**Background**

Contractors who set glazing, steelwork and machinery need a lifting machine that gets into yards, onto finished paving and inside halls with low roofs. Truck cranes are too wide and too heavy for this work. We want a tracked telescopic mini crane, worked from its cab or by radio.

**Goals**

- Lift 6 t at up to 2.9 m from the turning axis, and less further out. Every machine is proof-loaded to 125 %.
- Raise the hook to 16 m. With equipment that it carries along, raise 1.5 t to 24 m.
- Travel with 3 t on the hook, and reach 2.5 km/h empty.
- Work outdoors all day without a supply, and indoors without exhaust. Customers have 400 V, 32 A five-pole sockets.
- Clear rubble and loose soil from its own path and standing.

**Constraints**

- It rides on a trailer whose bed is 0.9 m high, under the 4.0 m road limit. That leaves 3.1 m of height. The legal width is 2.55 m; the bed takes 7 m and 16 t.
- Mean ground pressure is at most 70 kPa with no load on the hook. It must not mark paving.
- At work, nothing at the rear of the turning part may sweep outside the tracks.
- Emergency stops must be in reach from both sides and from the cab. Each must halt every motion, whatever power the machine runs on.
- It stands outdoors in all weathers.
- We expect to build 30 a year. It is a middle-priced machine: cost counts, but after reach and safety.

## Design

**Upright on a narrow base**

Six tonnes is 58.9 kN. I aim for a machine of 13.76 t, or 135 kN, and take its own weight on the turning axis. Lifting over the side at 2.9 m, it tips about the middle of one track.

With tracks fixed inside the road width, that line is 0.935 m out. The load tips with 58.9 × 1.965 = 116 kNm and the weight holds with 126 kNm, a ratio of 1.09. This can't pass a 125 % test. Outriggers would cure it, but they take up floor beside the machine and must be set again after every move. So the tracks slide out 330 mm a side. At 1.265 m the figures are 96 and 171 kNm, a ratio of 1.77. Over the ends of the tracks the line is 1.25 m out, and the ratio 1.74.

Each track hangs on two welded box beams, 160 mm square, with 40 mm flanges and 20 mm webs. The beams are 1,300 mm long and pass each other in neighbouring tunnels. In a side lift the loaded track carries 165 kN. Each beam then bends with 82 kN × 0.655 m = 54 kNm, which is 96 MPa at the pockets for its pads, or twice that if one beam takes it all. The beams run on polyamide pads that are faced to the welded tunnel. A 63 mm cylinder pushes each side out with 78 kN and draws it in with 54; dragging half the machine sideways at a friction of 0.8 needs 54 kN. Drawing in has no margin, so it is done while the tracks roll.

The shoes are 450 mm wide with 2.5 m on the ground, and carry bolted rubber pads. Each drive gives 12.5 kNm at a radius of 0.257 m, so the pair pulls 97 kN. A 20 % slope with 3 t on the hook needs about 49 kN, rolling drag included.

**Long reach from a short boom**

Three sections of about 5.6 m would reach the height, but they make the machine about 7.3 m long, too long for the trailer's bed. At 2.9 m radius their head would also stand about 8 m high. Five shorter sections bring it to 6.6 m, which suits low halls, and reach 17.7 m. I accept the extra pads and joints.

The sections are octagons of 5 mm S700MC, each folded in two halves. Their load passes through polyamide pads in the chamfers. The load limiter keeps the hook's moment about the foot pin within 58.9 × 3.545 = 209 kNm. At full length about 165 kNm of this reaches the luffing lugs, where the base section's modulus of about 1.0 × 10⁶ mm³ gives 165 MPa. The boom's own weight comes on top when it is long and low, so there the limiter holds the load to less. The pads are relieved in the middle and bear in the bends, since a flat 5 mm wall would bow under them.

Ropes could drive the inner sections, but only 15.5 mm is free between walls. Steep, with 6 t on two falls, the boom is pressed with 58 + 29 = 87 kN. Two 13 mm ropes break at 320 kN, only 3.7 times that; I hold the hoist rope to 4.5. So a 90/70 cylinder moves the second section and a three-stage cylinder the rest. Their weakest stage pushes 142 kN. The first rod, 70 mm thick and 3.28 m free, buckles at about 228 kN.

One luffing cylinder, 140/100, pushes 385 kN at 250 bar. Its arm is 0.84 m with the boom lowest, 1.44 m in mid-range and 1.17 m at 78°, so it gives at least 323 kNm. With the boom closed and 6 t at 2.9 m, the load needs 209, and I estimate 50 more for boom and jib. Run out flat, I estimate that they take over half of the cylinder's moment by themselves, which the load chart allows for. Its 60 mm pins see 385,000 / (2 × 2,827) = 68 MPa in shear.

The winch pulls 35 kN on the first layer and about 32 on the second; a fall's share of 6 t is 29.4 kN. That leaves less than a tenth for the hook block and the sheaves' friction. Both must be worked out before release; if they take more, winch and rope must grow. Sixty metres of rope serve two falls from full height and leave about three turns on the drum with the hook half a metre off the floor.

For 24 m, a three-stage jib rides on the boom's right side and swings round the head on pins. Two 70 mm cylinders luff it through links, with at least 32 kNm. At full length, with the boom at 78°, 1.5 t needs 14.7 × 1.5 = 22 kNm.

**Turning, and the weight behind**

The slewing ring has two circles of 36 M16 bolts. The load's 171 kNm puts 4 × 171 / (36 × 0.85) = 22 kN on the worst inner bolt, well under its preload. The slew drive gives 17 kNm; a 3° slope with 6 t at 2.9 m needs 9. The tail is a grey-iron casting that is counterweight and rear cover in one. A separate steel weight hangs between the tracks.

**One oil circuit, two prime movers**

A 54 kW diesel serves outdoors. Indoors I prefer a mains pack to a battery, since the socket is there and a battery would need charging time. The pack's 11 kW motor delivers 22 l/min into the same valve bank. Raising the boom takes 30 l, so about 80 s on mains. The tank holds 200 l. I estimate that all rods run out take 116 l, and the 84 l left still stand about 0.2 m over the suction ports.

Oil for tracks, widening and blade passes a rotary union on the turning axis. A spring reel feeds the jib, and another carries the head's signals and measures length. The mains lead crosses the deck in a steel duct.

**Making thirty a year**

At this number, plate that is laser-, plasma- or flame-cut, folded and welded needs no dies, so frames, boom, blade and tanks are made that way. Welded widths move by up to 3 mm. I leave 3.5 mm a side in the main forks and fill it with shims. Bush seats that must line up are bored after welding. The curved hood panels can't be folded, so they are pressed from 1.5 mm sheet. The tail is sand-cast, with draft on its faces. Pins are turned from 42CrMo4. Engine, pumps, cylinders, final drives, chains, ring, winch and controls are bought.

Assembly starts with the centre frame. The tracks slide in, the ring goes on, and the equipped deck is lowered onto it. Counterweight, blade, tail, cab, covers, power pack and winch follow, then the nested boom, the jib and the hook. For service, the right side and top of the hood lift as one bonnet, and a hatch behind it opens the fuses and valves.

**Against the brief**

- 6 t at 2.9 m: met for stability and general stress, but not yet shown for the winch's pull. The weak spot is the boom wall at the pads, which I estimate at 350 MPa. At the 125 % proof load the same estimate gives about 440 MPa, where S355 would yield. The boom's sections are therefore of S700MC, which yields at 1.6 times the 440 MPa; it costs more, and a test must still confirm the estimate. The proof load also puts 36.8 kN on each fall, above the 32 kN or so that the winch pulls on its second layer, where the rope lies with the boom closed. The luffing cylinder can lift it while the winch's brake holds, but the winch's maker must approve that pull; else winch and rope must grow. Until then I count the proof load as missed.
- Hook height: met, 18.3 m. With the jib, the tip sheave reaches 28.1 m and the hook about 27 m; 1.5 t is within the luffing cylinders' power. At 5.0 m from the turning axis it tips with 55 kNm against about 170, and its 22 kNm bend the jib's first section with 92 MPa. Load and rope press the rod of the jib's three-stage cylinder with 29 kN, and the proof load raises this to 36. With pinned ends a 32 mm rod would buckle at about 36 kN, so it is 40 mm thick and holds 36 × (40/32)⁴ = 88 kN. The stages round it grow to 91 mm, which leaves 5.5 mm a side in the last section. The rod is to be tested.
- Travel with 3 t: traction is enough; stability on rough ground is to be tested. Speed: 3.1 km/h takes 32 turns of the sprocket a minute; whether the pump's flow gives them has to be worked out.
- Transport: met. It is 2.50 m wide over mirror and stop button, 2.74 m high over the beacon, 6.15 m long and 13.76 t.
- Ground pressure: met, 135 / 2.25 = 60 kPa. In a full side lift one track presses with about 146 kPa, so weak floors need mats. Paving: the rubber pads keep steel off it; whether they leave marks when turning on the spot is to be tested.
- Rear sweep: the casting meets it, at 1.44 m against 1.49 m. The arm that holds up the mains cable misses it, at 1.80 m. It unbolts for diesel work. For mains work the cable must enter at the centre frame, through a 400 V slip ring on the turning axis, in place of the arm; the ring's room and cost have to be worked out. The cable then lies on the floor, so a helper must keep it clear of the tracks whenever the machine travels on mains.
- Power indoors: met, as 11 kW draws about 21 A of the socket's 32, but slow on mains. Outdoors: 70 l of diesel last ten hours at an average of 7 l/h, which is to be tested.
- Clearing: met with the tracks in. The blade is 2.36 m wide and the widened tracks 2.98 m, so a wide path takes two passes.
- Stops: buttons on both sides, in the cab and on the pack act on one safety relay that cuts valves, engine and pack. To be tested. Radio: the cab's roof carries an aerial; how the transmitter's own stop reaches that relay is still to be settled, and the control tried out.
- Weather: the steel parts we make are painted or zinc-coated, and most electrics outside the cab are sealed; to be tested.
- Price: not costed.

One more trade-off: to telescope with the jib stowed, the driver must draw its swing pins and part its coupling. Both swing pins and both lock pins have a switch each, and these bar telescoping while a pin of each kind is in. With a switch on only one of each kind, a forgotten pin could let the boom tear at the jib.

The model that follows still has the cable arm and no 400 V slip ring. I can't release it until the new mains feed is in it, the transmitter's stop acts on the safety relay, and the winch is shown to have the pull for 6 t and is approved for the proof load.

design.py (build123d, millimetres) builds the pieces and their assembly, and ends with product, the parts list, where each made piece names the folder of its shop programs. Part 1 of 7:

FILE: design.py
"""Telescopic crawler crane, 6 t, with cab, dozer blade, mains power pack and a stowed luffing jib."""
import functools
import itertools
import math

from build123d import *


# Welded widths hold to 3 mm. A fork leaves SIDE_GAP on each side of what it guides, and packs of shims fill it; eyes and links float
SHIM_T, SIDE_GAP, FLOAT = 3, 3.5, 2

# ---- Tracks. A track's frame has its origin on the floor, in the middle plane of its chain.
SIDES = {"right": -1, "left": 1}
TRACK_Y, WIDENING = 1265, 330
PITCH, LINKS, SPROCKET_TEETH, BUSH_D = 154, 43, 21, 40
WHEEL_R = SPROCKET_TEETH * PITCH / (4 * math.pi)
TUMBLER_X = (LINKS * PITCH - 2 * math.pi * WHEEL_R) / 4
SHOE_W, PAD_FACE, LINK_RAIL = 450, 78, 45
AXLE_Z = PAD_FACE + WHEEL_R
CHANNEL_X, CHANNEL_Y, CHANNEL_Z, CHANNEL_T = (-970, 1350), 150, (235, 435), 10
CHANNEL = [(-CHANNEL_Y, CHANNEL_Z[0]), (-CHANNEL_Y, 402), (-105, CHANNEL_Z[1]), (105, CHANNEL_Z[1]), (CHANNEL_Y, 402), (CHANNEL_Y, CHANNEL_Z[0])]
RAIL_Y, RAIL_W, RAIL_T = 132.5, 65, 25
ROLLER_XS = [-895 + 300 * k for k in range(7)]
TOP_ROLLER_XS, TOP_ROLLER_FOOT, TOP_ROLLER_BOLTS = (-440, 360), 15, [(-90, 0), (90, 0)]
BULKHEAD_T, BULKHEAD_FOOT, ADJUSTER_X, YOKE_TOP = 16, 262, 680, 44
DRIVE_BOX_X, DRIVE_FLOOR_T, GUSSET_T = -740, 12, 20  # up to this bulkhead the channel's end is a closed box, which bears the final drive
GUIDE_X, GUIDE_Y, GUIDE_Z, GUIDE_T = (960, 1350), (85, 145), (380, 430), 8  # the angles that hold the idler's yoke down
DRIVE_PLATE_Y, DRIVE_BOLTS, SPROCKET_BOLTS = (90, 120), (135, 8), (152, 8)  # radius and count
STEP_X, STEP_Z, ROLLER_Z = {-1: -255, 1: 80}, 330, PAD_FACE + LINK_RAIL + 60

# ---- Centre frame: two pairs of tunnels, in which the beams of the two tracks pass each other
BEAM, BEAM_LENGTH, BEAM_FLANGE, BEAM_WEB, FRAME_T, FRAME_Y = 160, 1300, 40, 20, 20, 690
# Each beam slides on two rings of four pads. They are faced to the welded tunnel, and renewed as they wear.
SLIDE_D, SLIDE_T, SLIDE_PLAY, SLIDE_SPIGOT, SLIDE_YS = 140, 8, 0.5, (40, 10), (-150, 570)
TUNNEL = BEAM + 2 * (SLIDE_T + SLIDE_PLAY)
TUNNEL_Z = (CHANNEL_Z[0] + (BEAM - TUNNEL) / 2, CHANNEL_Z[0] + (BEAM + TUNNEL) / 2)
WEB_XS = [651 - k * (TUNNEL + FRAME_T) for k in (2, 1, 0)]
FRAME_X, FRAME_TOP = WEB_XS[2] - FRAME_T / 2, TUNNEL_Z[1] + FRAME_T
INNER_BEAM, OUTER_BEAM = (WEB_XS[0] + WEB_XS[1]) / 2, (WEB_XS[1] + WEB_XS[2]) / 2
BEAM_XS = {-1: (-OUTER_BEAM, INNER_BEAM), 1: (-INNER_BEAM, OUTER_BEAM)}
TENSIONER_X = OUTER_BEAM + (BEAM - BEAM_WEB) / 2
BULKHEAD_XS = {s: sorted({CHANNEL_X[0] + BULKHEAD_T / 2, DRIVE_BOX_X, TENSIONER_X, *(x + e * (BEAM - BEAM_WEB) / 2 for x in xs for e in (-1, 1))}) for s, xs in BEAM_XS.items()}  # one behind each web of a beam
MOUTH_Y, MOUTH_BAR = TRACK_Y - CHANNEL_Y - (CHANNEL_T + BEAM_LENGTH) / 2 - SLIDE_YS[0], (25, 70)  # a bar stands over the outer pads of the widened tracks
WIDEN_X, WIDEN_FOOT_Y, WIDEN_EYE_Y, WIDEN_Z = 170, 100, 215, sum(TUNNEL_Z) / 2
WEIGHT_X, WEIGHT_Y, WEIGHT_Z = (-1535, -FRAME_X - FRAME_T), 525, (225, 645)
WEIGHT_BOLTS = [(y, z) for y in (-460, 460) for z in (480, 570)]
WEIGHT_LID_BOLTS = [(x, y) for x in (WEIGHT_X[0] + 50, WEIGHT_X[1] - 50) for y in (-440, 440)]

# ---- Slewing ring with inner teeth
DECK_Z, DECK_TOP, RING_Z, RING_GAP = 770, 795, (625, 715), (10, 15)  # the outer ring stands clear of the seat, the inner one of the deck ring
RING_R, RACE_R, INNER_BOLTS, OUTER_BOLTS = 520, 455, (425, 36), (495, 36)
RACE_Z, PILOT, PILOT_PLAY = 669, 5, 0.2  # each ring sits in a recess that is faced after welding
SEAT_Z, SEAT_DS, DECK_RING_DS = (RING_Z[0] - 30, RING_Z[0] + PILOT), (730, 940), (910, 1100)  # a 24 mm socket passes between the seat and the outer bolts
INNER_TOP, OUTER_FOOT, RING_BOLT_L = RING_Z[1] - RING_GAP[1], RING_Z[0] + RING_GAP[0], 110
SOCKET_HOLE, SOCKET_HEADING = 70, -15  # through it a socket reaches each inner bolt as the upper is slewed
MODULE, RING_TEETH, PINION_TEETH = 8, 96, 18
PINION_AT = (0, -MODULE * (RING_TEETH - PINION_TEETH) / 2)
SLEW_BOLTS, UNION_BOLTS, UNION_ARM = (122, 8), (95, 4), [(110, -50), (185, -50)]

# ---- Blade. Its frame has its origin on the pivot, with the edge on the floor.
BLADE_PIVOT, BLADE_RAISED, BLADE_RANGE = (740, 0, 330), 20, (-30, 2)
BLADE_Y, ARM_Y, ARM_T, BLADE_RIB_YS = 1180, 420, 40, (200, 680)
MOULDBOARD = [(1172, 165), (1085, -60), (1195, -290)]
BLADE_BEAM_X, BLADE_BEAM_Z, BLADE_BEAM, BALL_AT = 1034, -62, 150, (1270, 480)
BLADE_RAM_FOOT, BLADE_RAM_EYE = (740, 560), (700, 80)
BLADE_BOSS_L, BLADE_FLANGE, BLADE_LUG_T, BLADE_EYE_W = 70, 4, 20, 60
BLADE_LUG_Y, BLADE_RAM_LUG_Y = BLADE_BOSS_L / 2 + BLADE_FLANGE + SIDE_GAP + BLADE_LUG_T / 2, (BLADE_EYE_W + BLADE_LUG_T) / 2 + FLOAT

# ---- Upper
PLAN_CENTRE, PLAN_R, SKIN_T, PANEL_HOLE = (-40, -20), 1160, 1.5, 22.3
# Height, inset of the side, inset of the front, corner radius, fall toward the front.
HOOD_ROWS = [(750, 30, 30, 360, 0), (870, 0, 0, 390, 0), (1095, 0, 0, 390, 0.08), (1175, 30, 35, 370, 0.08), (1590, 55, 150, 320, 0.08), (1815, 247, 292, 140, 0.113)]
HOOD_DATUM_X, HOOD_FRONT, HOOD_FRONT_ANGLE, HOOD_END_Y, HOOD_TOP, HOOD_FALL = -900, 980, -20, -560, 1795, 0.11
SKIRT_ROWS = [(750, 30), (870, 0), (975, 0), (1010, 27)]
PANEL_ROWS = [(990, 0), (1095, 0), (1175, 30), (1600, 55)]
SKIRT_FRONT, SKIRT_END_Y, SEAM_X, SEAM_GAP = 605, 600, -960, 5
DISH_D, DISH_DEPTH, DISH_SLOPE = 24, 4, 20  # the screws of the skirts and the left panel sit in pressed dishes
TAIL_RIM = [(SEAM_X, 700), (SEAM_X, 1270, 400), (-915, 1460, 300), (-850, 1585), (-850, 1700)]
# Height, radius at the flanks, radius of the bulge.
TAIL_ROWS = [(760, 1132, 1362), (870, 1160, 1395), (1095, 1160, 1395), (1175, 1130, 1365), (1480, 1112, 1360), (1595, 1105, 1290)]
TAIL_WALL, TAIL_TOP, TAIL_DRAFT, TAIL_PAD_X, TAIL_SEAT_X = 55, 1585, 1.2, -1270, -1335
TAIL_BOLTS = [(PLAN_CENTRE[1] + y, z) for y in (-320, 320) for z in (935, 1215)]
TAIL_CAP_T, TAIL_CAP_BOLTS, TAIL_EYES = 70, [(-1190, PLAN_CENTRE[1] + y) for y in (-380, 380)], [(-1235, PLAN_CENTRE[1] + y) for y in (-330, 330)]
COWL_Z, COWL_R, FILLER_AT = (1590, 1770), (1103, 930), (-800, 400)
COWL_OUTLET = ((-870, -480), (-380, 60))  # for the cooling air
# Place on the skirt's line, heading, heights of the cover screws, and what lies on top
ON_PLAN = lambda heading, r=PLAN_R: (PLAN_CENTRE[0] + r * math.cos(math.radians(heading)), PLAN_CENTRE[1] + r * math.sin(math.radians(heading)))
RIBS = {"Vent rib": (ON_PLAN(220), 220, (922, 1265), "cowl"), "Seam rib": (ON_PLAN(247), 247, (1215, 1490), None), "Latch rib": (ON_PLAN(258), 258, (892, 1230), None),
        "Corner rib": ((430, -1168), 283, (850, 1130), None), "Lamp rib": ((693, -955), -25, (850,), None), "Nose rib": ((805, -653), HOOD_FRONT_ANGLE, (900, 1400), "hood"),
        "Panel rib": (ON_PLAN(139), 139, (908, 1260, 1420), "cowl"), "Side rib": (ON_PLAN(117), 117, (1195, 1370), None), "Skirt rib": (ON_PLAN(103), 103, (908,), None)}
RIB_T, RIB_BOLTS, SKIRT_Y = 16, (-120, -90), PLAN_CENTRE[1] + PLAN_R
FRONT_SKIRT_RIB, HATCH_RIB = ((foot, 90, (908,), None) for foot in ((370, SKIRT_Y), (150, SKIRT_Y + DISH_DEPTH)))  # the hatch's screw has no dish
HATCH_X, HATCH_Z = (-35, 340), (792, 960)
# The bonnet, side and top in one, lifts on two hinges on the turret. Shut, it lies on two buffers and is latched behind a rib
BONNET_X, BONNET_AXIS, BONNET_HINGE_XS, BONNET_OPENS = (-678, 335), (-530, -18), (-150, 230), 70
BUFFERS, BUFFER_H, LATCH_RIB_TOP = {"Seam rib": 1490, "Latch rib": 1230}, 20, 1380
BOOM_Y, CHEEK_Y, CHEEK_T, PIN_SLEEVE_D = -220, 260, 25, 80
PIVOT, LUFF_FOOT = (-645, 2545), (490, 1650)
COLUMN_X = (-220, 330)
TURRET_RIB_ZS, DECK_BEAM_TOP, BEAM_WAY = (1560, 1740), 975, (140, 890)
CHEEK = [(COLUMN_X[0] - 20, DECK_TOP), (470, DECK_TOP), (390, 1300), (390, 1850, 150), (-580, 2625, 120), (-800, 2625), (-800, 2120), (COLUMN_X[0] - 20, 1985, 60)]
WINCH_AT, WINCH_PLATE_Y, WINCH_BOLTS = (-1040, 2400), (CHEEK_Y + CHEEK_T, CHEEK_Y + CHEEK_T + 15), (125, 6)
WINCH_PLATE_BOLTS, WINCH_HOSE = [(-770, z) for z in (2170, 2300, 2430, 2560)], (-890, 2215)
WINCH_ROLLER, WINCH_ROLLER_D, WINCH_TOP, STRAP_T = (-830, 2590), 150, 2635, 8  # the roller lifts the rope over the boom's foot below 26 degrees
# The rope is rotation-resistant and breaks at 160 kN: 5.4 times a fall's share of 6 t, and 4.5 times the winch's pull (ISO 16625).
DRUM_R, DRUM_FLANGE, FALLS, ROPE = 150, 190, 2, 13  # the flanges stand 1.7 rope diameters over the second layer
DRUM_PITCH, DRUM_TURNS = 13.5, 32
WINCH_GUARD_R, WINCH_GUARD_T, WINCH_GUARD_CORNERS = 240, 3, (110, 157, 203, 250)
WINCH_GUARD_SCREWS = [(WINCH_AT[0] + 183 * math.cos(math.radians(a)), WINCH_AT[1] + 183 * math.sin(math.radians(a))) for a in (130, 180, 230)]
CAB_X, CAB_Y, CAB_Z, CAB_T = -690, (105, 1095), (1000, 2590), 3
PILLAR_D, PILLAR = 90, [(525, CAB_Z[0]), (525, 1650), (385, CAB_Z[1] - 8)]
CAB_WALL = [(PILLAR[0][0], CAB_Y[1] + CAB_T / 2), (-110, CAB_Y[1] + CAB_T / 2), (-480, 980), (CAB_X, 845), (CAB_X, CAB_Y[0])]
CAB_MOUNTS = [(x, y) for x in (-520, 490) for y in (300, 800)]
DOOR_WINDOW = [(0, 1065, 30), (475, 1065, 30), (475, 1650, 300), (345, 2525, 50), (0, 2525, 30)]
DOOR_HINGES, DOOR_AXIS, DOOR_OPENS = (1240, 2360), (-72, CAB_Y[1] + CAB_T + 10), 140
PACK_X, PACK_Y, PACK_Z = (860, 1170), (-725, 445), (850, 1340)
# IEC 60072 frame 132M: shaft height, the feet's holes across and along, and from them to the flange
MOTOR_H, MOTOR_A, MOTOR_B, MOTOR_C, MOTOR_D, MOTOR_L, MOTOR_FOOT_T = 132, 216, 178, 89, 258, 425, 16
PACK_ARM_YS = (-330, -330 + MOTOR_B, 300)  # two under the motor and one under the oil cooler
PACK_MOTOR_X, PACK_FOOT = sum(PACK_X) / 2, MOTOR_A / 2
PACK_SCREW_YS = (PACK_Y[0] + 120, PACK_Y[1] - 120)
ARM_HEADING, ARM_PLATE_T, ARM_BOLTS, INLET_AT = 157, 16, [(20, 900), (20, 1065)], (-35, 1095)
MAINS_HOLE, MAINS_Z, DUCT_X, DUCT_Y, DUCT = 25, 815, (-380, 770), 102, 30  # the mains lead enters the tail's foot, and crosses the deck in a steel duct
# Where the units stand on the deck, and their bolts
UNITS = {"Engine": ((-950, -30), [(x, y) for x in (-215, 215) for y in (-220, 220)]), "Cooler": ((-950, -520), [(-30, -80), (150, -80)]),
         "Oil tank": ((55, -770), [(x, y) for x in (-455, 455) for y in (-100, 100)]), "Fuel tank": ((120, 570), [(x, y) for x in (-250, 250) for y in (-410, 410)]),
         "Valve bank": ((-610, -200), [(0, -230), (0, 230)]), "Battery": ((-512, -705), [(0, -185), (0, 185)])}
# 200 l of oil, of which all rods run out take 116: the suction port stays 200 under the oil, and the pump below it. 70 l of diesel lie under the cab
OIL_TANK, FUEL_TANK, TANK_T, OIL_DRAIN = (850, 400, 680), (610, 760, 165), 4, (345, -130)
FAN_Z, INTAKE_AT, AIR_WALL_Y, AIR_WALL_SCREWS = 400, (-870, 1620), -474.5, [(BOOM_Y - CHEEK_Y - CHEEK_T / 2, z) for z in (960, 1300, 1700)]
AIR_HATCH, AIR_HATCH_LAP, AIR_WALL_FOOT = ((-630, -280), (1230, 1710)), 25, (-1205, 835)  # the hatch lies behind the bonnet
EXHAUST = [(-745, -535, 1570), (-745, -535, 1960), (-835, -655, 2045)]  # it blows outward, away from the winch and its hoses
BOX_AT, BOX_SIZE, BOARD_SIZE, BOARD_HOLES = (COLUMN_X[0] - 20, BOOM_Y - 110, 1560), (220, 170, 80), (160, 100), [(x, y) for x in (-74, 74) for y in (-44, 44)] + [(-12, 20), (8, -29)]
TERMINAL_Y, TERMINAL_PITCH, GLAND_Z = -42, 5.08, 45
FEED_Y, FEED_PITCH = -40, 6.35  # the feed's terminal is a deeper one, for 32 A and 4 mm2
TERMINAL_XS = {name: -62 + 20 * k for k, name in enumerate(("24 V in", "valves", "stop", "controller", "cab", "switches", "lamps"))}
GLANDS = {-80: ["24 V in"], -40: ["valves", "stop"], 0: ["controller"], 40: ["cab", "switches"], 80: ["lamps"]}

# ---- Boom. Its frame has its origin on the foot pin, x along the boom.
BOOM_ANGLE, LUFF_RANGE, STROKE = 32, (-7, 78), 3200
BOOM_HALF, BOOM_TOP, BOOM_BOTTOM, BOOM_CHAMFER, BOOM_BEND = 175, 85, -435, 85, 15
BOOM_T, PAD_L, PAD_T, PAD_PLAY = 5, 160, 15, 0.5  # wall and wear pads
PAD_LAND, PAD_RELIEF, PAD_FOOT, PAD_WING = 5, 1, 10, 14  # a pad bears in the two bends of its chamfer and PAD_LAND to each side of them
BOOM_STEP = BOOM_T + PAD_T + PAD_PLAY
SECTION_X = [(70, 4210), (190, 4380), (320, 4550), (450, 4720), (580, 4840)]
PAD_INSET, PAD_PITCH, COLLAR_T, WELD_PLAY = 85, 56, 12, 0.3
PLUG_D, PLUG_L, PAD_SCREW = 25, 12, 10  # two steel plugs in each pad take its drag to the screws; the pads are faced to the welded sections
RAM_ZS, RAM_PIN_X, YOKE_H, YOKE_BOLT, YOKE_THREAD = (-80, -235), 130, 100, 28, 28
YOKE_XS = [None, (15, 115), (30, 90), (30, 90), (30, 90)]  # from each section's tail; the long ones carry the first barrel's overhang
# One cylinder pushes out the second section, and a three-stage one the others. Each of its tubes has its outside and its bore
FIRST_RAM, BOOM_STAGES, RAM_GLAND, RAM_PISTON = (90, 70), [(70, 0), (96, 85), (122, 110), (150, 135)], 80, 60
SADDLE_X, SADDLE_T = (3550, 4085), 10
BEARING = (40, 68, 38)  # SL04 5008 PP, in each sheave that bears the hoist rope
HUB_W, HUB_RECESS = 27, 47  # between the snap rings in its outer ring, and their room
FOOT_T, FOOT_FLANGE, FOOT_WINDOW, FOOT_WINDOW_D = 12, 5, (325, -110), 70
FOOT_BOSS, PAD_WINDOW_XS, PAD_WINDOW_D = (BOOM_HALF - 4, CHEEK_Y - SIDE_GAP - FOOT_FLANGE), (270, 470), 50
FOOT_TIE_X, FOOT_TIE_Z, FOOT_TIE_NOTCH = (-55, 65), (-60, -40), 30  # it lies under the pin, so that the upper pads pass over it
LUFF_EYE, LUFF_EYE_W, LUFF_LUG_T = (3750, -560), 100, 25
LUFF_GAP = LUFF_EYE_W + 2 * SIDE_GAP
LUFF_BORE, LUFF_ROD, LUFF_WALL, LUFF_FLOOR, LUFF_END, LUFF_CLOSED, LUFF_STROKE = 140, 100, 10, 150, 2355, 2510, 1960
HEAD_Y, HEAD_T = 103, 12
TOP_SHEAVE, LOW_SHEAVE, SHEAVE_R, SHEAVE_W = (4912, 145), (4912, -500), 132, 40  # every sheave bends the rope round 18.3 of its diameters
KEEPER_D, KEEPER_GAP = 30, 3  # rollers that keep a slack rope in its groove, and their gap to the rim
KEEPER_SEAT_D, KEEPER_SEAT_DEPTH, KEEPER_HEADINGS = 30.5, 14, (-125, -55)  # in the hook block two of them turn in pockets of the cheeks
SWING_X, SWING_Y, FORK_ZS, LUG_T, FORK_T = 5005, 210, (97, -467), 25, 15
LUG_HALF, FORK_PLAY, LEAD_IN, LEAD_ANGLE = 50, 5, 5, 20  # play above and below a lug, and the bevels that lead it into its fork
FORK_REACH = LUG_T / 2 + FORK_PLAY + FORK_T
BIG_REEL, SMALL_REEL, GUIDE_SHEAVE = (3540, -80), (2985, -270), (4030, -190)
BOOM_ROLLER, BOOM_ROLLER_D, BRACKET_Y, BRACKET_T = (3400, 170), 50, 195, 6  # nearly as wide as the rope travels on the drum
ROPE_SLIDE_X, JUNCTION_AT, ANGLE_SCALE_AT = 2400, (3135, -47), (2380, -20)
# The stowed jib lies on three blocks, on both sides of its centre of gravity, and is locked to each rail.
REST_XS, FRONT_REST_XS, REST_BLOCK_XS, REST_Y, RAIL_ZS = (2050, 2880), (3965, 4105), (2370, 2830, 3975), -300, (-350, -270)
LOCK_XS, LOCK_Y, LOCK_Z = {"lock pin": 2600, "front lock pin": 4060}, -290, -210
LOCK_SWITCH_Y = LOCK_Y - 32
HOOK_AT, HOOK_TWIST = (3750, -210, 3810), -25

# ---- Jib, stowed tip to the rear. Its frame is the boom's, shifted to the jib's middle plane.
JIB_Y, JIB_Z, JIB_SECTION, JIB_T, JIB_STEP, JIB_STROKE = -2 * SWING_Y, -115, (170, 250), 4, 10, 1720
JIB_X = [(2180, 4560), (2110, 4470), (2040, 4380), (1970, 4290)]
JIB_PAD_L, JIB_PAD_LEG, JIB_PAD_LIP, JIB_PAD_PLAY, PUCK_D, PUCK_PITCH, PUCK_INSET = 100, 50, 10, 0.4, 30, 52, 29  # corner pads, each held by two pucks
JIB_PIVOT, LINK_TOP, KNEE, LINK_END, JIB_RAM_FOOT = (4637, -387), (4443, -281), (4450, -646), (4790, -500), (3192, -346)
JIB_PLATE_T, JIB_RANGE, LINK_TIE = 12, 90, (4447, -480)
# The stack of plates outward from the jib's middle, each with its inner and outer face.
EYE_YS, PULL_YS, FOOT_YS = (35, 75), (77, 97), (85, 97)
ADAPTER_YS, LINK_YS = ((FOOT_YS[1] + SIDE_GAP, FOOT_YS[1] + SIDE_GAP + t) for t in (JIB_PLATE_T, 20))
ADAPTER_WEB_X, ADAPTER_EYE, FOOT_SHEAVE, JIB_REEL, JIB_VALVE = 4860, (4783, 140), (4545, 148), (2446, -132), (4290, -70)
TIP_SHEAVE, TIP_SWITCH_AT = (1830, -110), (1950, -130)
STAGE_VALVE = (55, 70, 90)  # the counterbalance valve on the head of the jib's telescoping cylinder
RUNNER_YS, RUNNER_PITCH, RUNNER_SHEAVE, RUNNER_EYE, RUNNER_ROLLER, RUNNER_ROLLER_D = (-290, -230), 191, (3110, -140), (3961, -232), (2965, 70), 140
RUNNER_GAP, RUNNER_MIDDLE, RUNNER_ROLLER_BORE = RUNNER_YS[1] - RUNNER_YS[0] - 10, sum(RUNNER_YS) / 2, 40.5
RUNNER_BOLTS = [(3388 + k * RUNNER_PITCH, -30) for k in (0, 1)]
RUNNER_SEAT, RUNNER_TILT, RUNNER_BOSS_L = (1760, -325), -10, 19  # at work the runner lies between the jib's tip plates, on the same two bolts

# Bought cylinders: bore, rod, pins, width of the foot's and of the rod's eye, floor, stroke and closed length
RAMS = {"Widening": (63, 35, 30, TUNNEL - 2 * FLOAT, 40, 120, WIDENING, WIDEN_FOOT_Y + TRACK_Y - WIDEN_EYE_Y - WIDENING), "Blade": (100, 56, 50, BLADE_EYE_W, BLADE_EYE_W, 240, 140, 622), "Jib": (70, 40, 50, 40, 40, 470, 325, 972)}
RAM_VALVE, VALVE_SCREWS, WIDEN_LUG_T = (150, 260), (175, 235), 15  # a holding valve and the screws of the blade cylinder's guard, from the floor
# Pins with a head and a circlip: diameter and grip.
PINS = {"Widening foot pin": (30, TUNNEL + 2 * FRAME_T), "Widening rod pin": (30, RAMS["Widening"][4] + 2 * (FLOAT + WIDEN_LUG_T)),
        "Blade pin": (50, 2 * BLADE_LUG_Y + BLADE_LUG_T), "Blade ram pin": (50, 2 * BLADE_RAM_LUG_Y + BLADE_LUG_T),
        "Foot pin": (60, 2 * (CHEEK_Y + CHEEK_T)), "Luff pin": (60, LUFF_GAP + 2 * LUFF_LUG_T), "Ram pin": (40, 2 * (BOOM_HALF + FOOT_T)),
        "Head pin": (40, 2 * (HEAD_Y + HEAD_T)), "Hook pin": (40, 2 * SHEAVE_W + 52), "Swing pin": (30, 2 * FORK_REACH),
        "Jib pivot pin": (40, 2 * ADAPTER_YS[1]), "Link pin": (40, 2 * LINK_YS[1]), "Jib ram pin": (50, 2 * FOOT_YS[1]), "Knee pin": (50, 2 * LINK_YS[1]),
        "Roller pin": (30, 2 * FOOT_YS[1]), "Tip pin": (40, JIB_SECTION[0] - 6 * JIB_STEP + 20), "Runner pin": (40, RUNNER_YS[1] - RUNNER_YS[0] + 10),
        "Winch roller pin": (40, 2 * (WINCH_PLATE_Y[1] + STRAP_T)), "Boom roller pin": (20, 2 * (BRACKET_Y + BRACKET_T)),
        "Head keeper pin": (20, 2 * (HEAD_Y + HEAD_T)), "Tip keeper pin": (20, JIB_SECTION[0] - 6 * JIB_STEP + 20)}
PIN_PLAY, PIN_HEAD, CUT_PLAY = 0.25, 8, 0.7  # a pin's hole that is only laser-cut is CUT_PLAY over size
FINE_PLAY, FINE_PINS = 0.05, ("Head pin", "Hook pin", "Tip pin", "Runner pin", "Winch roller pin", "Jib pivot pin", "Link pin", "Jib ram pin", "Knee pin")  # in roller bearings and wrapped bushes
FLAGS = {60: (75, 12), 50: (62, 12), 40: (48, 10)}  # a flag, welded on a pin's head, keeps it from turning: its arm and its bolt
FLAG_BOLT_LS = {12: 25, 10: 20}
FLAG_HEADINGS = {"foot": -45, "luff foot": 135, "luff eye": 0, "blade": 225, "blade ram foot": 225, "blade ram eye": 0, "jib pivot": 35, "pull link": 120, "link": -90}
GREASE_BORE, GREASE_OUTLET, FOOT_BUSH_L = 9, 5, 70
R_CLIP_HOLE, R_CLIP_AT = 4.5, 6.5  # in the swing pins, which are drawn by hand
SWING_PIN_NOSE = (42, 60)  # past the fork: the full shank, which covers the pin switch's face, and the end of the taper
JIB_BUSH, KNEE_BUSH = (40, 44), (50, 55)  # dry-running wrapped bushes in every joint of the jib's linkage
CLAMP_HOLE = 6.6  # for the screws that hold a large piece on the mill
CIRCLIPS = {20: (1.2, 19, 1.3), 30: (1.5, 28.6, 1.6), 40: (1.75, 37.5, 1.85), 50: (2, 47, 2.15), 60: (2, 57, 2.15), 68: (2.5, 65.8, 2.7)}  # DIN 471: thickness, groove diameter and width
SHIM_DS = {20: 28, 30: 42, 40: 50, 50: 62, 60: 75}  # DIN 988
HEX_NUTS = {10: (16, 8.4)}  # ISO 4032
HEX_HEADS = {6: (10, 4), 8: (13, 5.3), 10: (16, 6.4), 12: (18, 7.5), 16: (24, 10), 20: (30, 12.5)}  # ISO 4017
BUTTON_HEADS = {3: (5.7, 1.65, 2), 4: (7.6, 2.2, 2.5), 6: (10.5, 3.3, 4), 8: (14, 4.4, 5), 10: (17.5, 5.5, 6)}  # ISO 7380
THREAD_PITCH = {3: 0.5, 4: 0.7, 5: 0.8, 6: 1, 8: 1.25, 10: 1.5, 12: 1.75, 16: 2, 20: 2.5, 22: 1}
ADD, CUT, KEEP = Mode.ADD, Mode.SUBTRACT, Mode.INTERSECT
X, Y, Z = Vector(1, 0, 0), Vector(0, 1, 0), Vector(0, 0, 1)


# ======== Sketches and features. Across X a sketch has (y, z), across Y (x, z), across Z (x, y).
def about(half, middle=0):
    return middle - half, middle + half


def rectangle(u, v, r=0):
    return [(u[0], v[0], r), (u[1], v[0], r), (u[1], v[1], r), (u[0], v[1], r)]


def polar(r, degrees, centre=(0, 0)):
    return centre[0] + r * math.cos(math.radians(degrees)), centre[1] + r * math.sin(math.radians(degrees))


def bolt_circle(r, count, centre=(0, 0), phase=0.5):
    return [polar(r, 360 * (k + phase) / count, centre) for k in range(count)]


def rounded_path(corners, radii, closed):
    """Lines through the corners, with an arc of the given radius in each."""
    runs = []
    for k, (p, r) in enumerate(zip(corners, radii)):
        if not r:
            runs.append([p])
            continue
        a, b = (corners[k - 1] - p).normalized(), (corners[(k + 1) % len(corners)] - p).normalized()
        half = math.radians(a.get_angle(b)) / 2
        runs.append([p + a * (r / math.tan(half)), p + (a + b).normalized() * (r / math.sin(half) - r), p + b * (r / math.tan(half))])
    edges = []
    for run, following in zip(runs, runs[1:] + runs[:closed]):
        edges += [Edge.make_three_point_arc(*run)] if len(run) == 3 else []
        edges += [Edge.make_line(run[-1], following[0])] if (run[-1] - following[0]).length > 1e-4 else []
    return Wire(edges)


def outline(points):
    """A face through points (u, v) or (u, v, corner radius)."""
    turn = sum(a[0] * b[1] - a[1] * b[0] for a, b in zip(points, [*points[1:], points[0]]))
    points = points if turn > 0 else points[::-1]
    return Face(rounded_path([Vector(p[0], p[1]) for p in points], [p[2] if len(p) > 2 else 0 for p in points], True))


def disc(d, centre=(0, 0)):
    return Face(Wire.make_circle(d / 2, Plane((*centre, 0))))


def beside(points, offset, closed=False):
    """The polyline moved to its left by offset."""
    moved, n = [], len(points)
    for k, p in enumerate(points):
        pairs = [(points[(k - 1) % n], p)] * (closed or k > 0) + [(p, points[(k + 1) % n])] * (closed or k < n - 1)
        normals = [Vector(a[1] - b[1], b[0] - a[0]).normalized() for a, b in pairs]
        shift = (normals[0] + normals[-1]) * (offset / (1 + normals[0].dot(normals[-1])))
        moved.append((p[0] + shift.X, p[1] + shift.Y, *([max(p[2] - offset, 1) if p[2] else 0] if len(p) > 2 else [])))
    return moved


def strip(points, t, r):
    """The outline of sheet of thickness t folded along points, with inside radius r."""
    turns = [0, *(math.copysign(1, (b[0] - a[0]) * (c[1] - b[1]) - (b[1] - a[1]) * (c[0] - b[0])) for a, b, c in zip(points, points[1:], points[2:])), 0]
    left, right = ([(*p, abs(turn) * (r + t / 2 - side * turn * t / 2)) for p, turn in zip(beside(points, side * t / 2), turns)] for side in (1, -1))
    return right + left[::-1]


def eye_bar(a, b, r):
    """The outline of a bar with round ends about a and b."""
    way = (Vector(*b) - Vector(*a)).normalized() * r
    return [(p[0] + s * way.X - side * way.Y, p[1] + s * way.Y + side * way.X, r) for p, s, side in ((a, -1, 1), (a, -1, -1), (b, 1, -1), (b, 1, 1))]


def slab(axis, span, shape, mode=ADD):
    """Extrudes an outline, or a face, over span along the axis."""
    across, way = {"X": (Plane.YZ.offset(min(span)), X), "Y": (Plane.XZ.offset(-min(span)), Y), "Z": (Plane.XY.offset(min(span)), Z)}[axis]
    extrude(across * (outline(shape) if isinstance(shape, list) else shape), abs(span[1] - span[0]), dir=way, mode=mode)


def block(x, y, z, mode=ADD, r=0):
    slab("Z", z, rectangle(sorted(x), sorted(y), r), mode)


def rounds(axis, span, d, centres=((0, 0),), mode=ADD):
    slab(axis, span, Sketch([disc(d, c) for c in centres]), mode)


def holes(axis, span, d, centres=((0, 0),)):
    rounds(axis, span, d, centres, CUT)


def bore_at(place, d, depth, proud=0):
    """A hole into the work along -z of place."""
    extrude(place * Pos(0, 0, proud) * disc(d), -depth - proud, mode=CUT)


def spun(profile, mode=ADD, place=Location()):
    """Revolves (radius, height) points about Z."""
    revolve(place * (Plane.XZ * outline(profile)), Axis.Z.located(place), mode=mode)


def plate(axis, span, shape, drilled=(), windows=()):
    """A cut or folded plate with round holes (d, centres) and windows."""
    with BuildPart() as part:
        slab(axis, span, shape)
        for d, centres in drilled:
            holes(axis, span, d, centres)
        for window in windows:
            slab(axis, span, window, CUT)
    return part.part


def turned(profile):
    with BuildPart() as part:
        spun(profile)
    return part.part


def sleeve(bore, d, length, edge=1):
    r, R = bore / 2, d / 2
    return turned([(r + edge, 0), (R - edge, 0), (R, edge), (R, length - edge), (R - edge, length), (r + edge, length), (r, length - edge), (r, edge)])


def box_section(axis, span, u, v, wall):
    return plate(axis, span, rectangle(u, v, 2 * wall), windows=[rectangle((u[0] + wall, u[1] - wall), (v[0] + wall, v[1] - wall), wall)])


def bent_tube(path, radius, d, wall=0):
    corners = [Vector(p) for p in path]
    start = Plane(corners[0], z_dir=corners[1] - corners[0])
    with BuildPart() as part:
        with BuildSketch(start):
            Circle(d / 2)
            if wall:
                Circle(d / 2 - wall, mode=CUT)
        sweep(path=rounded_path(corners, [0, *[radius] * (len(path) - 2), 0], False))
    return part.part


def aim(at, way):
    """A place at a point, with its z along way and its x as near to X as may be."""
    way = Vector(way).normalized()
    return Location(Plane(Vector(at), x_dir=X - way * way.X if abs(way.X) < 0.99 else Y - way * way.Y, z_dir=way))


def line_up(foot, eye):
    """The place of a cylinder that lies across Y, from its foot pin (x, z) toward its rod pin."""
    way = Vector(eye[0] - foot[0], 0, eye[1] - foot[1]).normalized()
    return Location(Plane((foot[0], 0, foot[1]), x_dir=Y.cross(way), z_dir=way))


def seats(axis, at, way, centres):
    """Places for screws or pins on a face across the axis; way (1 or -1) is the side of their heads."""
    return [aim({"X": (at, u, v), "Y": (u, at, v), "Z": (u, v, at)}[axis], {"X": X, "Y": Y, "Z": Z}[axis] * way) for u, v in centres]


def point(place, *local):
    return (place * Pos(*local)).position


def heading_of(place, way=Z):
    return point(place, *way) - place.position


# ======== Standard parts and pins
@functools.cache
def make_bolt(d, length):
    flats, height = HEX_HEADS[d]
    with BuildPart() as part:
        with BuildSketch():
            RegularPolygon(flats / 2, 6, major_radius=False)
        extrude(amount=height)
        rounds("Z", (-length, 0), d)
    return part.part


@functools.cache
def make_screw(d, length):
    head, height, key = BUTTON_HEADS[d]
    with BuildPart() as part:
        spun([(0, -length), (d / 2, -length), (d / 2, 0), (head / 2, 0), (head / 2, 0.2 * height), (0.4 * head, 0.7 * height), (0.27 * head, height), (0, height)])
        slab("Z", (0.4 * height, height), bolt_circle(key / math.sqrt(3), 6), CUT)
    return part.part


def make_nut(d):
    flats, height = HEX_NUTS[d]
    return plate("Z", (0, height), bolt_circle(flats / math.sqrt(3), 6), [(d, [(0, 0)])])


def make_shim_pack(d):
    """The rings of one pack are drawn as one"""
    return plate("Z", (0, SHIM_T), disc(SHIM_DS[d]), [(d, [(0, 0)])])


def make_stage_screw():
    """Its head is so low that a worn puck doesn't let it touch the next section."""
    with BuildPart() as part:
        spun([(0, -20), (5, -20), (5, 0), (8, 0), (8, 1.2), (7.7, 1.5), (0, 1.5)])
        slab("Z", (-3.5, 1.5), bolt_circle(5 / math.sqrt(3), 6), CUT)
    return part.part


@functools.cache
def make_circlip(d):
    t, groove, _ = CIRCLIPS[d]
    with BuildPart() as part:
        rounds("Z", (0, t), groove + 0.19 * d, [(0, 0.02 * d)])
        block(about(0.2 * d), (-groove / 2 - 0.14 * d, 0), (0, t), r=2)
        holes("Z", (0, t), groove)
        block(about(0.07 * d), (-d, 0), (0, t), CUT)
        holes("Z", (0, t), 2.5, [(s * 0.135 * d, -groove / 2 - 0.06 * d) for s in (-1, 1)])
    return part.part


def plain_pin(name):
    """A pin along +Z from its head, with a DIN 471 groove past the grip and its shims."""
    d, grip = PINS[name]
    r, (_, groove, slot), g = (d - (FINE_PLAY if name in FINE_PINS else PIN_PLAY)) / 2, CIRCLIPS[d], grip + SHIM_T + 0.3
    tip = [(r, grip + SWING_PIN_NOSE[0]), (r - 6, grip + SWING_PIN_NOSE[1]), (0, grip + SWING_PIN_NOSE[1])] if name == "Swing pin" else [(r, g), (groove / 2, g), (groove / 2, g + slot), (r, g + slot), (r, g + slot + 4), (r - 1, g + slot + 6), (0, g + slot + 6)]
    return turned([(0, -PIN_HEAD), (d / 2 + 5, -PIN_HEAD), (d / 2 + 6, 1 - PIN_HEAD), (d / 2 + 6, 0), (r, 0), *tip])


def grease_ways(name):
    """In the pins that run in bronze: the end with the nipple, the way inward, and where the grease comes out."""
    d, grip = PINS[name]
    bush = CHEEK_Y + CHEEK_T - FOOT_BOSS[1] + FOOT_BUSH_L / 2
    if name == "Foot pin":
        return [(-PIN_HEAD, 1, bush), (grip + SHIM_T + CIRCLIPS[d][2] + 6.3, -1, grip - bush)]
    return [(-PIN_HEAD, 1, grip / 2)] if d >= 50 and name not in FINE_PINS else []


def make_pin(name):
    d, grip = PINS[name]
    with BuildPart() as part:
        add(plain_pin(name))
        for end, way, out in grease_ways(name):
            floor = out + way * GREASE_OUTLET
            spun([(0, end), (GREASE_BORE / 2, end), (GREASE_BORE / 2, floor), (0, floor + way * 0.3 * GREASE_BORE)], CUT)
            holes("Z", (end, end + way * 8), 10)
            holes("Y", about(d), GREASE_OUTLET, [(0, out)])
        if name == "Swing pin":
            holes("X", about(d), R_CLIP_HOLE, [(0, grip + R_CLIP_AT)])
    return part.part


def make_flag(d):
    arm, bolt_d = FLAGS[d]
    r, tip = d / 2 + 16, 1.5 * bolt_d
    slope = math.degrees(math.acos((r - tip) / arm))
    with BuildPart() as part:
        rounds("Z", (-PIN_HEAD, 0), 2 * r)
        slab("Z", (-PIN_HEAD, 0), [polar(r, slope), polar(r, -slope), polar(tip, -slope, (arm, 0)), polar(tip, slope, (arm, 0))])
        rounds("Z", (-PIN_HEAD, 0), 2 * tip, [(arm, 0)])
        holes("Z", (-PIN_HEAD, 0), d + 12 + WELD_PLAY)
        holes("Z", (-PIN_HEAD, 0), bolt_d + 1, [(arm, 0)])
    return part.part


def flag_hole(d, centre, which):
    """The tapped hole for the bolt of a flag."""
    return FLAGS[d][1], [polar(FLAGS[d][0], FLAG_HEADINGS[which], centre)]


def make_grease_nipple():
    """DIN 71412 C, M10 x 1, with its head toward -X."""
    with BuildPart() as part:
        rounds("Z", (-5.5, 0), 10)
        slab("Z", (0, 13), bolt_circle(11 / math.sqrt(3), 6))
        spun([(0, 0), (3, 0), (3, 6.5), (2.45, 7.9), (2.45, 9.3), (3.25, 10.3), (3.25, 11.4), (1.6, 14), (0, 14)], place=aim((0, 0, 8.5), -X))
    return part.part


def make_r_clip():
    """Of 4 mm wire, on a pin of 30 along Z, with its straight leg along X."""
    grip, loop, bend, y = 17.05, 12, 10, 17
    x = math.sqrt((grip + bend) ** 2 - y ** 2)
    back, f, g = -x - math.sqrt((bend + loop) ** 2 - (y - loop) ** 2), loop / (loop + bend), grip / (grip + bend)
    tip = 98 + back - loop
    with BuildPart() as part:
        with BuildLine() as wire:
            arc = Line((tip, 0), (back, 0))
            for end in ((back + f * (-x - back), loop + f * (y - loop)), (-g * x, g * y), (g * x, g * y), (x + 0.77 * bend, y - 0.64 * bend)):
                arc = TangentArc(arc @ 1, end, tangent=arc % 1)
        with BuildSketch(Plane((tip, 0, 0), z_dir=(-1, 0, 0))):
            Circle(2)
        sweep(path=wire.line)
    return part.part


def flanged_bush(bore, length, flange, groove=0):
    """A bronze bush, 0.06 tight in a bore 10 larger than its own, with a grease groove of that width."""
    r, R = bore / 2, bore / 2 + 5.03
    low, high = about(groove / 2, length / 2)
    return turned([(r + 1, -flange), (R + 9, -flange), (R + 9, 0), (R, 0), (R, length - 2), (R - 0.6, length), (r + 1, length), (r, length - 1), *[(r, high), (r + 1.5, high), (r + 1.5, low), (r, low)] * bool(groove), (r, 1 - flange)])


def rope_sheave(r, width, bore, rope, hub=0):
    """With a hub of its own width, both faces are recessed to it."""
    root, lip, half = r - 1.5 * rope, 0.95 * rope, (hub or width) / 2
    flank = math.atan2(lip, r - root + 0.54 * rope)
    face = [(r, lip), (r, width / 2), *[(HUB_RECESS, width / 2), (HUB_RECESS, half)] * bool(hub), (bore / 2 + 1, half), (bore / 2, half - 1)]
    return turned([*((u, -v) for u, v in face[::-1]), (root - 0.54 * rope * (1 / math.sin(flank) - 1), 0, 0.54 * rope), *face])


def bearing_sheave(r, width, hub=HUB_W):
    """A polyamide sheave, 0.2 tight on its bearings, between their snap rings."""
    return rope_sheave(r, width, BEARING[1] - 0.2, ROPE, hub)


def make_sheave_bearing():
    (bore, d, width), (_, groove, slot) = BEARING, CIRCLIPS[BEARING[1]]
    with BuildPart() as part:
        add(Pos(0, 0, -width / 2) * sleeve(bore, d, width, 0.6))
        for s in (-1, 1):
            spun(rectangle((groove / 2, d), (s * HUB_W / 2, s * (HUB_W / 2 + slot))), CUT)
    return part.part


BLADE_GUARD_X, BLADE_GUARD_SCREWS = -0.6 * RAMS["Blade"][0] - 35, [(0, RAMS["Blade"][5] + z) for z in VALVE_SCREWS]


def ram_barrel(name):
    """A welded cylinder along +Z from its foot pin, with a holding valve on its back, or on the flank of a jib's."""
    bore, rod, pin, eye, _, floor, stroke, _ = RAMS[name]
    outside, top = bore / 2 + bore / 10, floor + stroke + 1.4 * bore
    with BuildPart() as part:
        spun([(0, floor - 20), (outside, floor - 20), (outside, top - 50), (outside + 3, top - 47), (outside + 3, top), (rod / 2 + 0.05, top), (rod / 2 + 0.05, top - 0.7 * bore), (bore / 2, top - 0.7 * bore), (bore / 2, floor), (0, floor)])
        slab("Y", about(eye / 2), [(-pin, floor - 20), (-pin, -pin, pin), (pin, -pin, pin), (pin, floor - 20)])
        holes("Y", about(eye / 2), pin)
        valve = [floor + z for z in RAM_VALVE]
        if name == "Jib":
            block(about(25), (outside - 8, outside + 35), valve, r=4)
            rounds("X", about(40), 20, [(outside + 17, z) for z in about(28, sum(valve) / 2)])  # cartridges
        else:
            block((-outside - 35, 3 - outside), about(20), valve, r=4)
        if name == "Blade":
            holes("X", (-outside - 35, -outside - 15), 8, BLADE_GUARD_SCREWS)
    return part.part


def ram_rod(name):
    """Rod and piston, along -Z from the rod pin."""
    bore, rod, pin, _, eye, floor, _, closed = RAMS[name]
    length = closed - floor
    with BuildPart() as part:
        spun([(0, -length), (bore / 2 - 0.05, -length), (bore / 2 - 0.05, 0.7 * bore - length), (rod / 2, 0.7 * bore - length), (rod / 2, -1.3 * pin), (0, -1.3 * pin)])
        slab("Y", about(eye / 2), [(-pin, -1.4 * pin), (pin, -1.4 * pin), (pin, pin, pin), (-pin, pin, pin)])
        holes("Y", about(eye / 2), pin)
    return part.part


def gear_outline(teeth, tip, root, thin, phase):
    """Involute teeth of 20 degrees, thinned by thin at the pitch circle."""
    pitch = MODULE * teeth / 2
    base = pitch * math.cos(math.radians(20))
    involute = lambda r: math.tan(a := math.acos(min(base / r, 1))) - a
    half = lambda r: math.degrees((math.pi * MODULE / 2 - thin) / (2 * pitch) + involute(pitch) - involute(r))
    radii = [root, *(max(root + 1, base) + (tip - max(root + 1, base)) * k / 3 for k in range(teeth > 40, 4))]
    return [polar(r, phase + 360 * k / teeth + side * half(r)) for k in range(teeth) for side in (-1, 1) for r in radii[::-side]]


# ======== Tracks
def on_track(s):
    """The point of the chain's pin line, s from under the sprocket."""
    run, bow = 2 * TUMBLER_X, math.pi * WHEEL_R
    flip, s = (1, s) if s < run + bow else (-1, s - run - bow)
    x, z = (s - TUMBLER_X, -WHEEL_R) if s < run else polar(WHEEL_R, math.degrees((s - run) / WHEEL_R) - 90, (TUMBLER_X, 0))
    return Vector(flip * x, 0, AXLE_Z + flip * z)


CHAIN_PINS = [on_track(k * PITCH) for k in range(LINKS)]
LINK_PLACES = [Location(Plane((a + b) / 2, x_dir=b - a, z_dir=(b - a).cross(Y))) for a, b in zip(CHAIN_PINS, CHAIN_PINS[1:] + CHAIN_PINS[:1])]


def make_track_chain():
    """The links hinge on their pins and run round the wheels; here they are one solid"""
    def link(inner):
        with BuildPart() as part:
            for s in (-1, 1):
                slab("Y", (s * inner, s * (inner + 11)), [(-62, -30), (62, -30), (102, -14), (102, 20), (60, LINK_RAIL), (-60, LINK_RAIL), (-102, 20), (-102, -14)])
            block(about(68), about(SHOE_W / 2), (-38, -30))
        return part.part
    links = [link(inner) for inner in (44, 68, 56)]
    with BuildPart() as part:
        add([place * links[2 if k == LINKS - 1 else k % 2] for k, place in enumerate(LINK_PLACES)])
        rounds("Y", about(83), BUSH_D, [(p.X, p.Z) for p in CHAIN_PINS])
    return part.part


def make_track_pad():
    with BuildPart() as part:
        slab("X", about(68), [(-SHOE_W / 2, -38), (-SHOE_W / 2, -58), (25 - SHOE_W / 2, -PAD_FACE), (SHOE_W / 2 - 25, -PAD_FACE), (SHOE_W / 2, -58), (SHOE_W / 2, -38)])
        slab("Y", about(SHOE_W / 2), [(-68, -38), (-68, -50), (-56, -PAD_FACE), (56, -PAD_FACE), (68, -50), (68, -38)], KEEP)
        holes("Z", (-PAD_FACE, -48), 28, [(x, y) for x in (-28, 28) for y in (-52, 52)])
    return part.part


def make_track_channel():
    with BuildPart() as part:
        slab("X", CHANNEL_X, strip(CHANNEL, CHANNEL_T, CHANNEL_T))
        block((1000, CHANNEL_X[1] + 50), about(82), about(20, CHANNEL_Z[1]), CUT, r=20)  # for the idler
        holes("Z", about(20, CHANNEL_Z[1]), 10, [(x + u, v) for x in TOP_ROLLER_XS for u, v in TOP_ROLLER_BOLTS])
        holes("Y", about(CHANNEL_Y + CHANNEL_T), 50, [(ADJUSTER_X, AXLE_Z)])  # for the grease gun
    return part.part


def make_roller_rail():
    return plate("Z", (CHANNEL_Z[0] - RAIL_T, CHANNEL_Z[0]), rectangle(CHANNEL_X, about(RAIL_W / 2)), [(16, [(x, 0) for x in ROLLER_XS])])


def make_track_bulkhead():
    inside = [(y, max(z, BULKHEAD_FOOT)) for y, z in beside(CHANNEL, -CHANNEL_T / 2)]
    return plate("X", about(BULKHEAD_T / 2), [(*p, CHANNEL_T if 0 < k < 5 else 0) for k, p in enumerate(inside)], [(22, [(0, AXLE_Z)])])


def make_drive_plate():
    shape = [(CHANNEL_X[0], CHANNEL_Z[0] - RAIL_T), (CHANNEL_X[0], CHANNEL_Z[1] + CHANNEL_T / 2), (-TUMBLER_X + 60, AXLE_Z + 190, 190), (-TUMBLER_X - 190, AXLE_Z + 190, 190), (-TUMBLER_X - 190, AXLE_Z - 190, 190), (-TUMBLER_X + 60, AXLE_Z - 190, 190)]
    return plate("Y", about((DRIVE_PLATE_Y[1] - DRIVE_PLATE_Y[0]) / 2), shape, [(211, [(-TUMBLER_X, AXLE_Z)]), (17.5, bolt_circle(*DRIVE_BOLTS, (-TUMBLER_X, AXLE_Z)))])


def make_drive_gusset():
    """Takes the chain's pull, which acts beside the drive plate, into the box's top or floor"""
    return plate("Z", about(GUSSET_T / 2), [(0, 0), (0, 60), (-20, 60), (-105, 10), (-105, 0)])


DRIVE_BOX = (CHANNEL_X[0] + BULKHEAD_T, DRIVE_BOX_X - BULKHEAD_T / 2)
GUSSET_ZS = (BULKHEAD_FOOT + GUSSET_T / 2, CHANNEL_Z[1] + (CHANNEL_T - GUSSET_T) / 2)


def make_drive_web():
    """Carries the drive plate on, between the two last bulkheads"""
    return plate("Y", about((DRIVE_PLATE_Y[1] - DRIVE_PLATE_Y[0]) / 2), rectangle(DRIVE_BOX, (BULKHEAD_FOOT + DRIVE_FLOOR_T, 417)))


def make_drive_floor():
    return plate("Z", (BULKHEAD_FOOT, BULKHEAD_FOOT + DRIVE_FLOOR_T), rectangle(DRIVE_BOX, about(CHANNEL_Y - CHANNEL_T / 2)))


def make_drive_cover():
    """Spun dish over the travel motor."""
    with BuildPart() as part:
        spun([(188, 0), (188, 116, 32), (0, 116), (0, 113), (185, 113, 29), (185, 0)])
        holes("Z", (110, 120), 11)
        holes("Z", (110, 120), 40, [(110, 0)])  # for the hoses
    return part.part


def make_chain_guard():
    return plate("Y", about(6), [(-250, 235), (-250, 150), (-200, 95, 30), (200, 95, 30), (250, 150), (250, 235), (85, 235), (60, 140, 25), (-60, 140, 25), (-85, 235)])


def make_idler_guard():
    return plate("Y", about(6), [(975, 235), (975, 150), (1015, 95, 30), (1250, 95, 40), (1335, 190, 30), (1335, 235)], [(24, [(1060, 165)])])


def make_track_step():
    return plate("Z", (0, 10), rectangle(about(135), about(25), 6), windows=[rectangle(about(100), about(7), 6)])

def make_track_beam_flange():
    """Flat bar, with its outer face toward +Z."""
    d, depth = SLIDE_SPIGOT
    with BuildPart() as part:
        block(about(BEAM / 2), about(BEAM_LENGTH / 2), (BEAM / 2 - BEAM_FLANGE, BEAM / 2))
        holes("Z", (BEAM / 2 - depth, BEAM / 2), d, [(0, y) for y in SLIDE_YS])
        holes("Z", about(BEAM / 2), CLAMP_HOLE, [(0, y) for y in (-500, 0, 420)])
    return part.part


def make_track_beam_web():
    return plate("X", (BEAM / 2 - BEAM_WEB, BEAM / 2), rectangle(about(BEAM_LENGTH / 2), about(BEAM / 2 - BEAM_FLANGE)), [(SLIDE_SPIGOT[0], [(y, 0) for y in SLIDE_YS])])


def make_slide_pad():
    r, (d, depth) = SLIDE_D / 2, SLIDE_SPIGOT
    return turned([(0, 0.5 - depth), (d / 2 - 1, 0.5 - depth), (d / 2 + 0.04, 1.5 - depth), (d / 2 + 0.04, 0), (r, 0), (r, SLIDE_T - 3), (r - 5, SLIDE_T), (0, SLIDE_T)])


def beam_faces(s, turns):
    """The places of both beams of a track, with y toward their tips, each turned about its length."""
    return [Pos(x, -s * (CHANNEL_Y + (CHANNEL_T + BEAM_LENGTH) / 2), WIDEN_Z) * Rot(0, 0, 90 + 90 * s) * Rot(0, turn, 0) for x in BEAM_XS[s] for turn in turns]


def make_idler_guide():
    w, h = GUIDE_Y[1] - GUIDE_Y[0], GUIDE_Z[1] - GUIDE_Z[0]
    return plate("X", about((GUIDE_X[1] - GUIDE_X[0]) / 2), [(0, 0), (w, 0), (w, GUIDE_T), (GUIDE_T, GUIDE_T), (GUIDE_T, h), (0, h)])


def make_widening_lug():
    depth = WIDEN_EYE_Y - CHANNEL_Y - CHANNEL_T / 2
    return plate("Z", about(WIDEN_LUG_T / 2), [(-60, -depth), (60, -depth), (38, 36, 32), (-38, 36, 32)], [(30 + CUT_PLAY, [(0, 0)])])


def make_bottom_roller():
    foot = CHANNEL_Z[0] - RAIL_T - ROLLER_Z
    with BuildPart() as part:
        spun([(0, -100), (40, -100), (40, -96), (73, -96), (73, -88), (60, -84), (60, 84), (73, 88), (73, 96), (40, 96), (40, 100), (0, 100)], place=Rot(90, 0, 0))
        for s in (-1, 1):
            slab("Y", (s * 99, s * 160), [(-45, foot), (-45, 0), (-25, -23), (25, -23), (45, 0), (45, foot)])
        holes("Z", (-30, 40), 17.5, [(0, -RAIL_Y), (0, RAIL_Y)])
    return part.part


def make_top_roller():
    axle = AXLE_Z + WHEEL_R - LINK_RAIL - 45 - CHANNEL_Z[1] - CHANNEL_T / 2
    with BuildPart() as part:
        block(about(108), about(98), (0, TOP_ROLLER_FOOT), r=15)
        for s in (-1, 1):
            slab("Y", (s * 86, s * 98), [(-45, 12), (45, 12), (26, axle + 26, 24), (-26, axle + 26, 24)])
        rounds("Y", about(83), 90, [(0, axle)])
        rounds("Y", about(90), 36, [(0, axle)])
        holes("Z", (0, TOP_ROLLER_FOOT), 11, TOP_ROLLER_BOLTS)
    return part.part


def make_idler():
    tread = WHEEL_R * math.cos(PITCH / WHEEL_R / 2) - LINK_RAIL - 0.3
    return turned([(30.05, -78), (60, -78), (70, -25), (165, -20), (175, -75), (tread, -75), (tread, -41), (WHEEL_R - BUSH_D / 2 - 0.1, -34), (WHEEL_R - BUSH_D / 2 - 0.1, 34), (tread, 41), (tread, 75), (175, 75), (165, 20), (70, 25), (60, 78), (30.05, 78)])


def make_idler_yoke():
    """Yoke, axle, recoil spring and grease adjuster, with the origin on the axle."""
    back = TENSIONER_X + BULKHEAD_T / 2 - TUMBLER_X
    with BuildPart() as part:
        for s in (-1, 1):
            block((-290, 70), (s * 78.5, s * 143), (CHANNEL_Z[0] - AXLE_Z + 29, YOKE_TOP))
            block((-70, 70), (s * 102, s * 143), (CHANNEL_Z[0] - AXLE_Z, 0))
        block((-290, -245), about(100), (-65, YOKE_TOP))
        rounds("Y", about(90), 60)
        coils = [p for k in range(2, 6) for p in ((50, 22 + 48 * k), (68, 30 + 48 * k), (68, 52 + 48 * k), (50, 60 + 48 * k))]
        spun([(0, 0), (68, 0), (68, 18), (50, 18), *coils, (50, -back - 285), (0, -back - 285)], place=aim((back, 0, 0), X))
        rounds("Y", about(80), 20, [(ADJUSTER_X - TUMBLER_X, 0)])  # grease valve and relief screw
        holes("X", (back, back + 40), 20)
    return part.part


def make_travel_motor():
    """The fixed part of the final drive; +Z points outboard from the chain's middle."""
    with BuildPart() as part:
        spun([(0, -DRIVE_PLATE_Y[1] - 113), (70, -DRIVE_PLATE_Y[1] - 113), (70, -180), (105, -170), (105, -DRIVE_PLATE_Y[0]), (155, -DRIVE_PLATE_Y[0]), (155, -58), (90, -58), (90, 60), (100, 60), (100, 100), (0, 100)])
        holes("Z", (-DRIVE_PLATE_Y[0], -58), 16, bolt_circle(*DRIVE_BOLTS))
        holes("Z", (-DRIVE_PLATE_Y[1] - 113, -DRIVE_PLATE_Y[1] - 88), 10)
    return part.part


def make_travel_hub():
    with BuildPart() as part:
        spun([(90.05, -57), (172, -57), (172, -20), (132, -20), (132, 150), (122, 168), (0, 168), (0, 100.5), (100.5, 100.5), (100.5, 59.5), (90.05, 59.5)])
        holes("Z", (-57, -20), 16, bolt_circle(*SPROCKET_BOLTS))
        holes("Z", (160, 168), 18, bolt_circle(102, 10))
        holes("Z", (162, 168), 26, [(0, 0), (0, 60)])
    return part.part
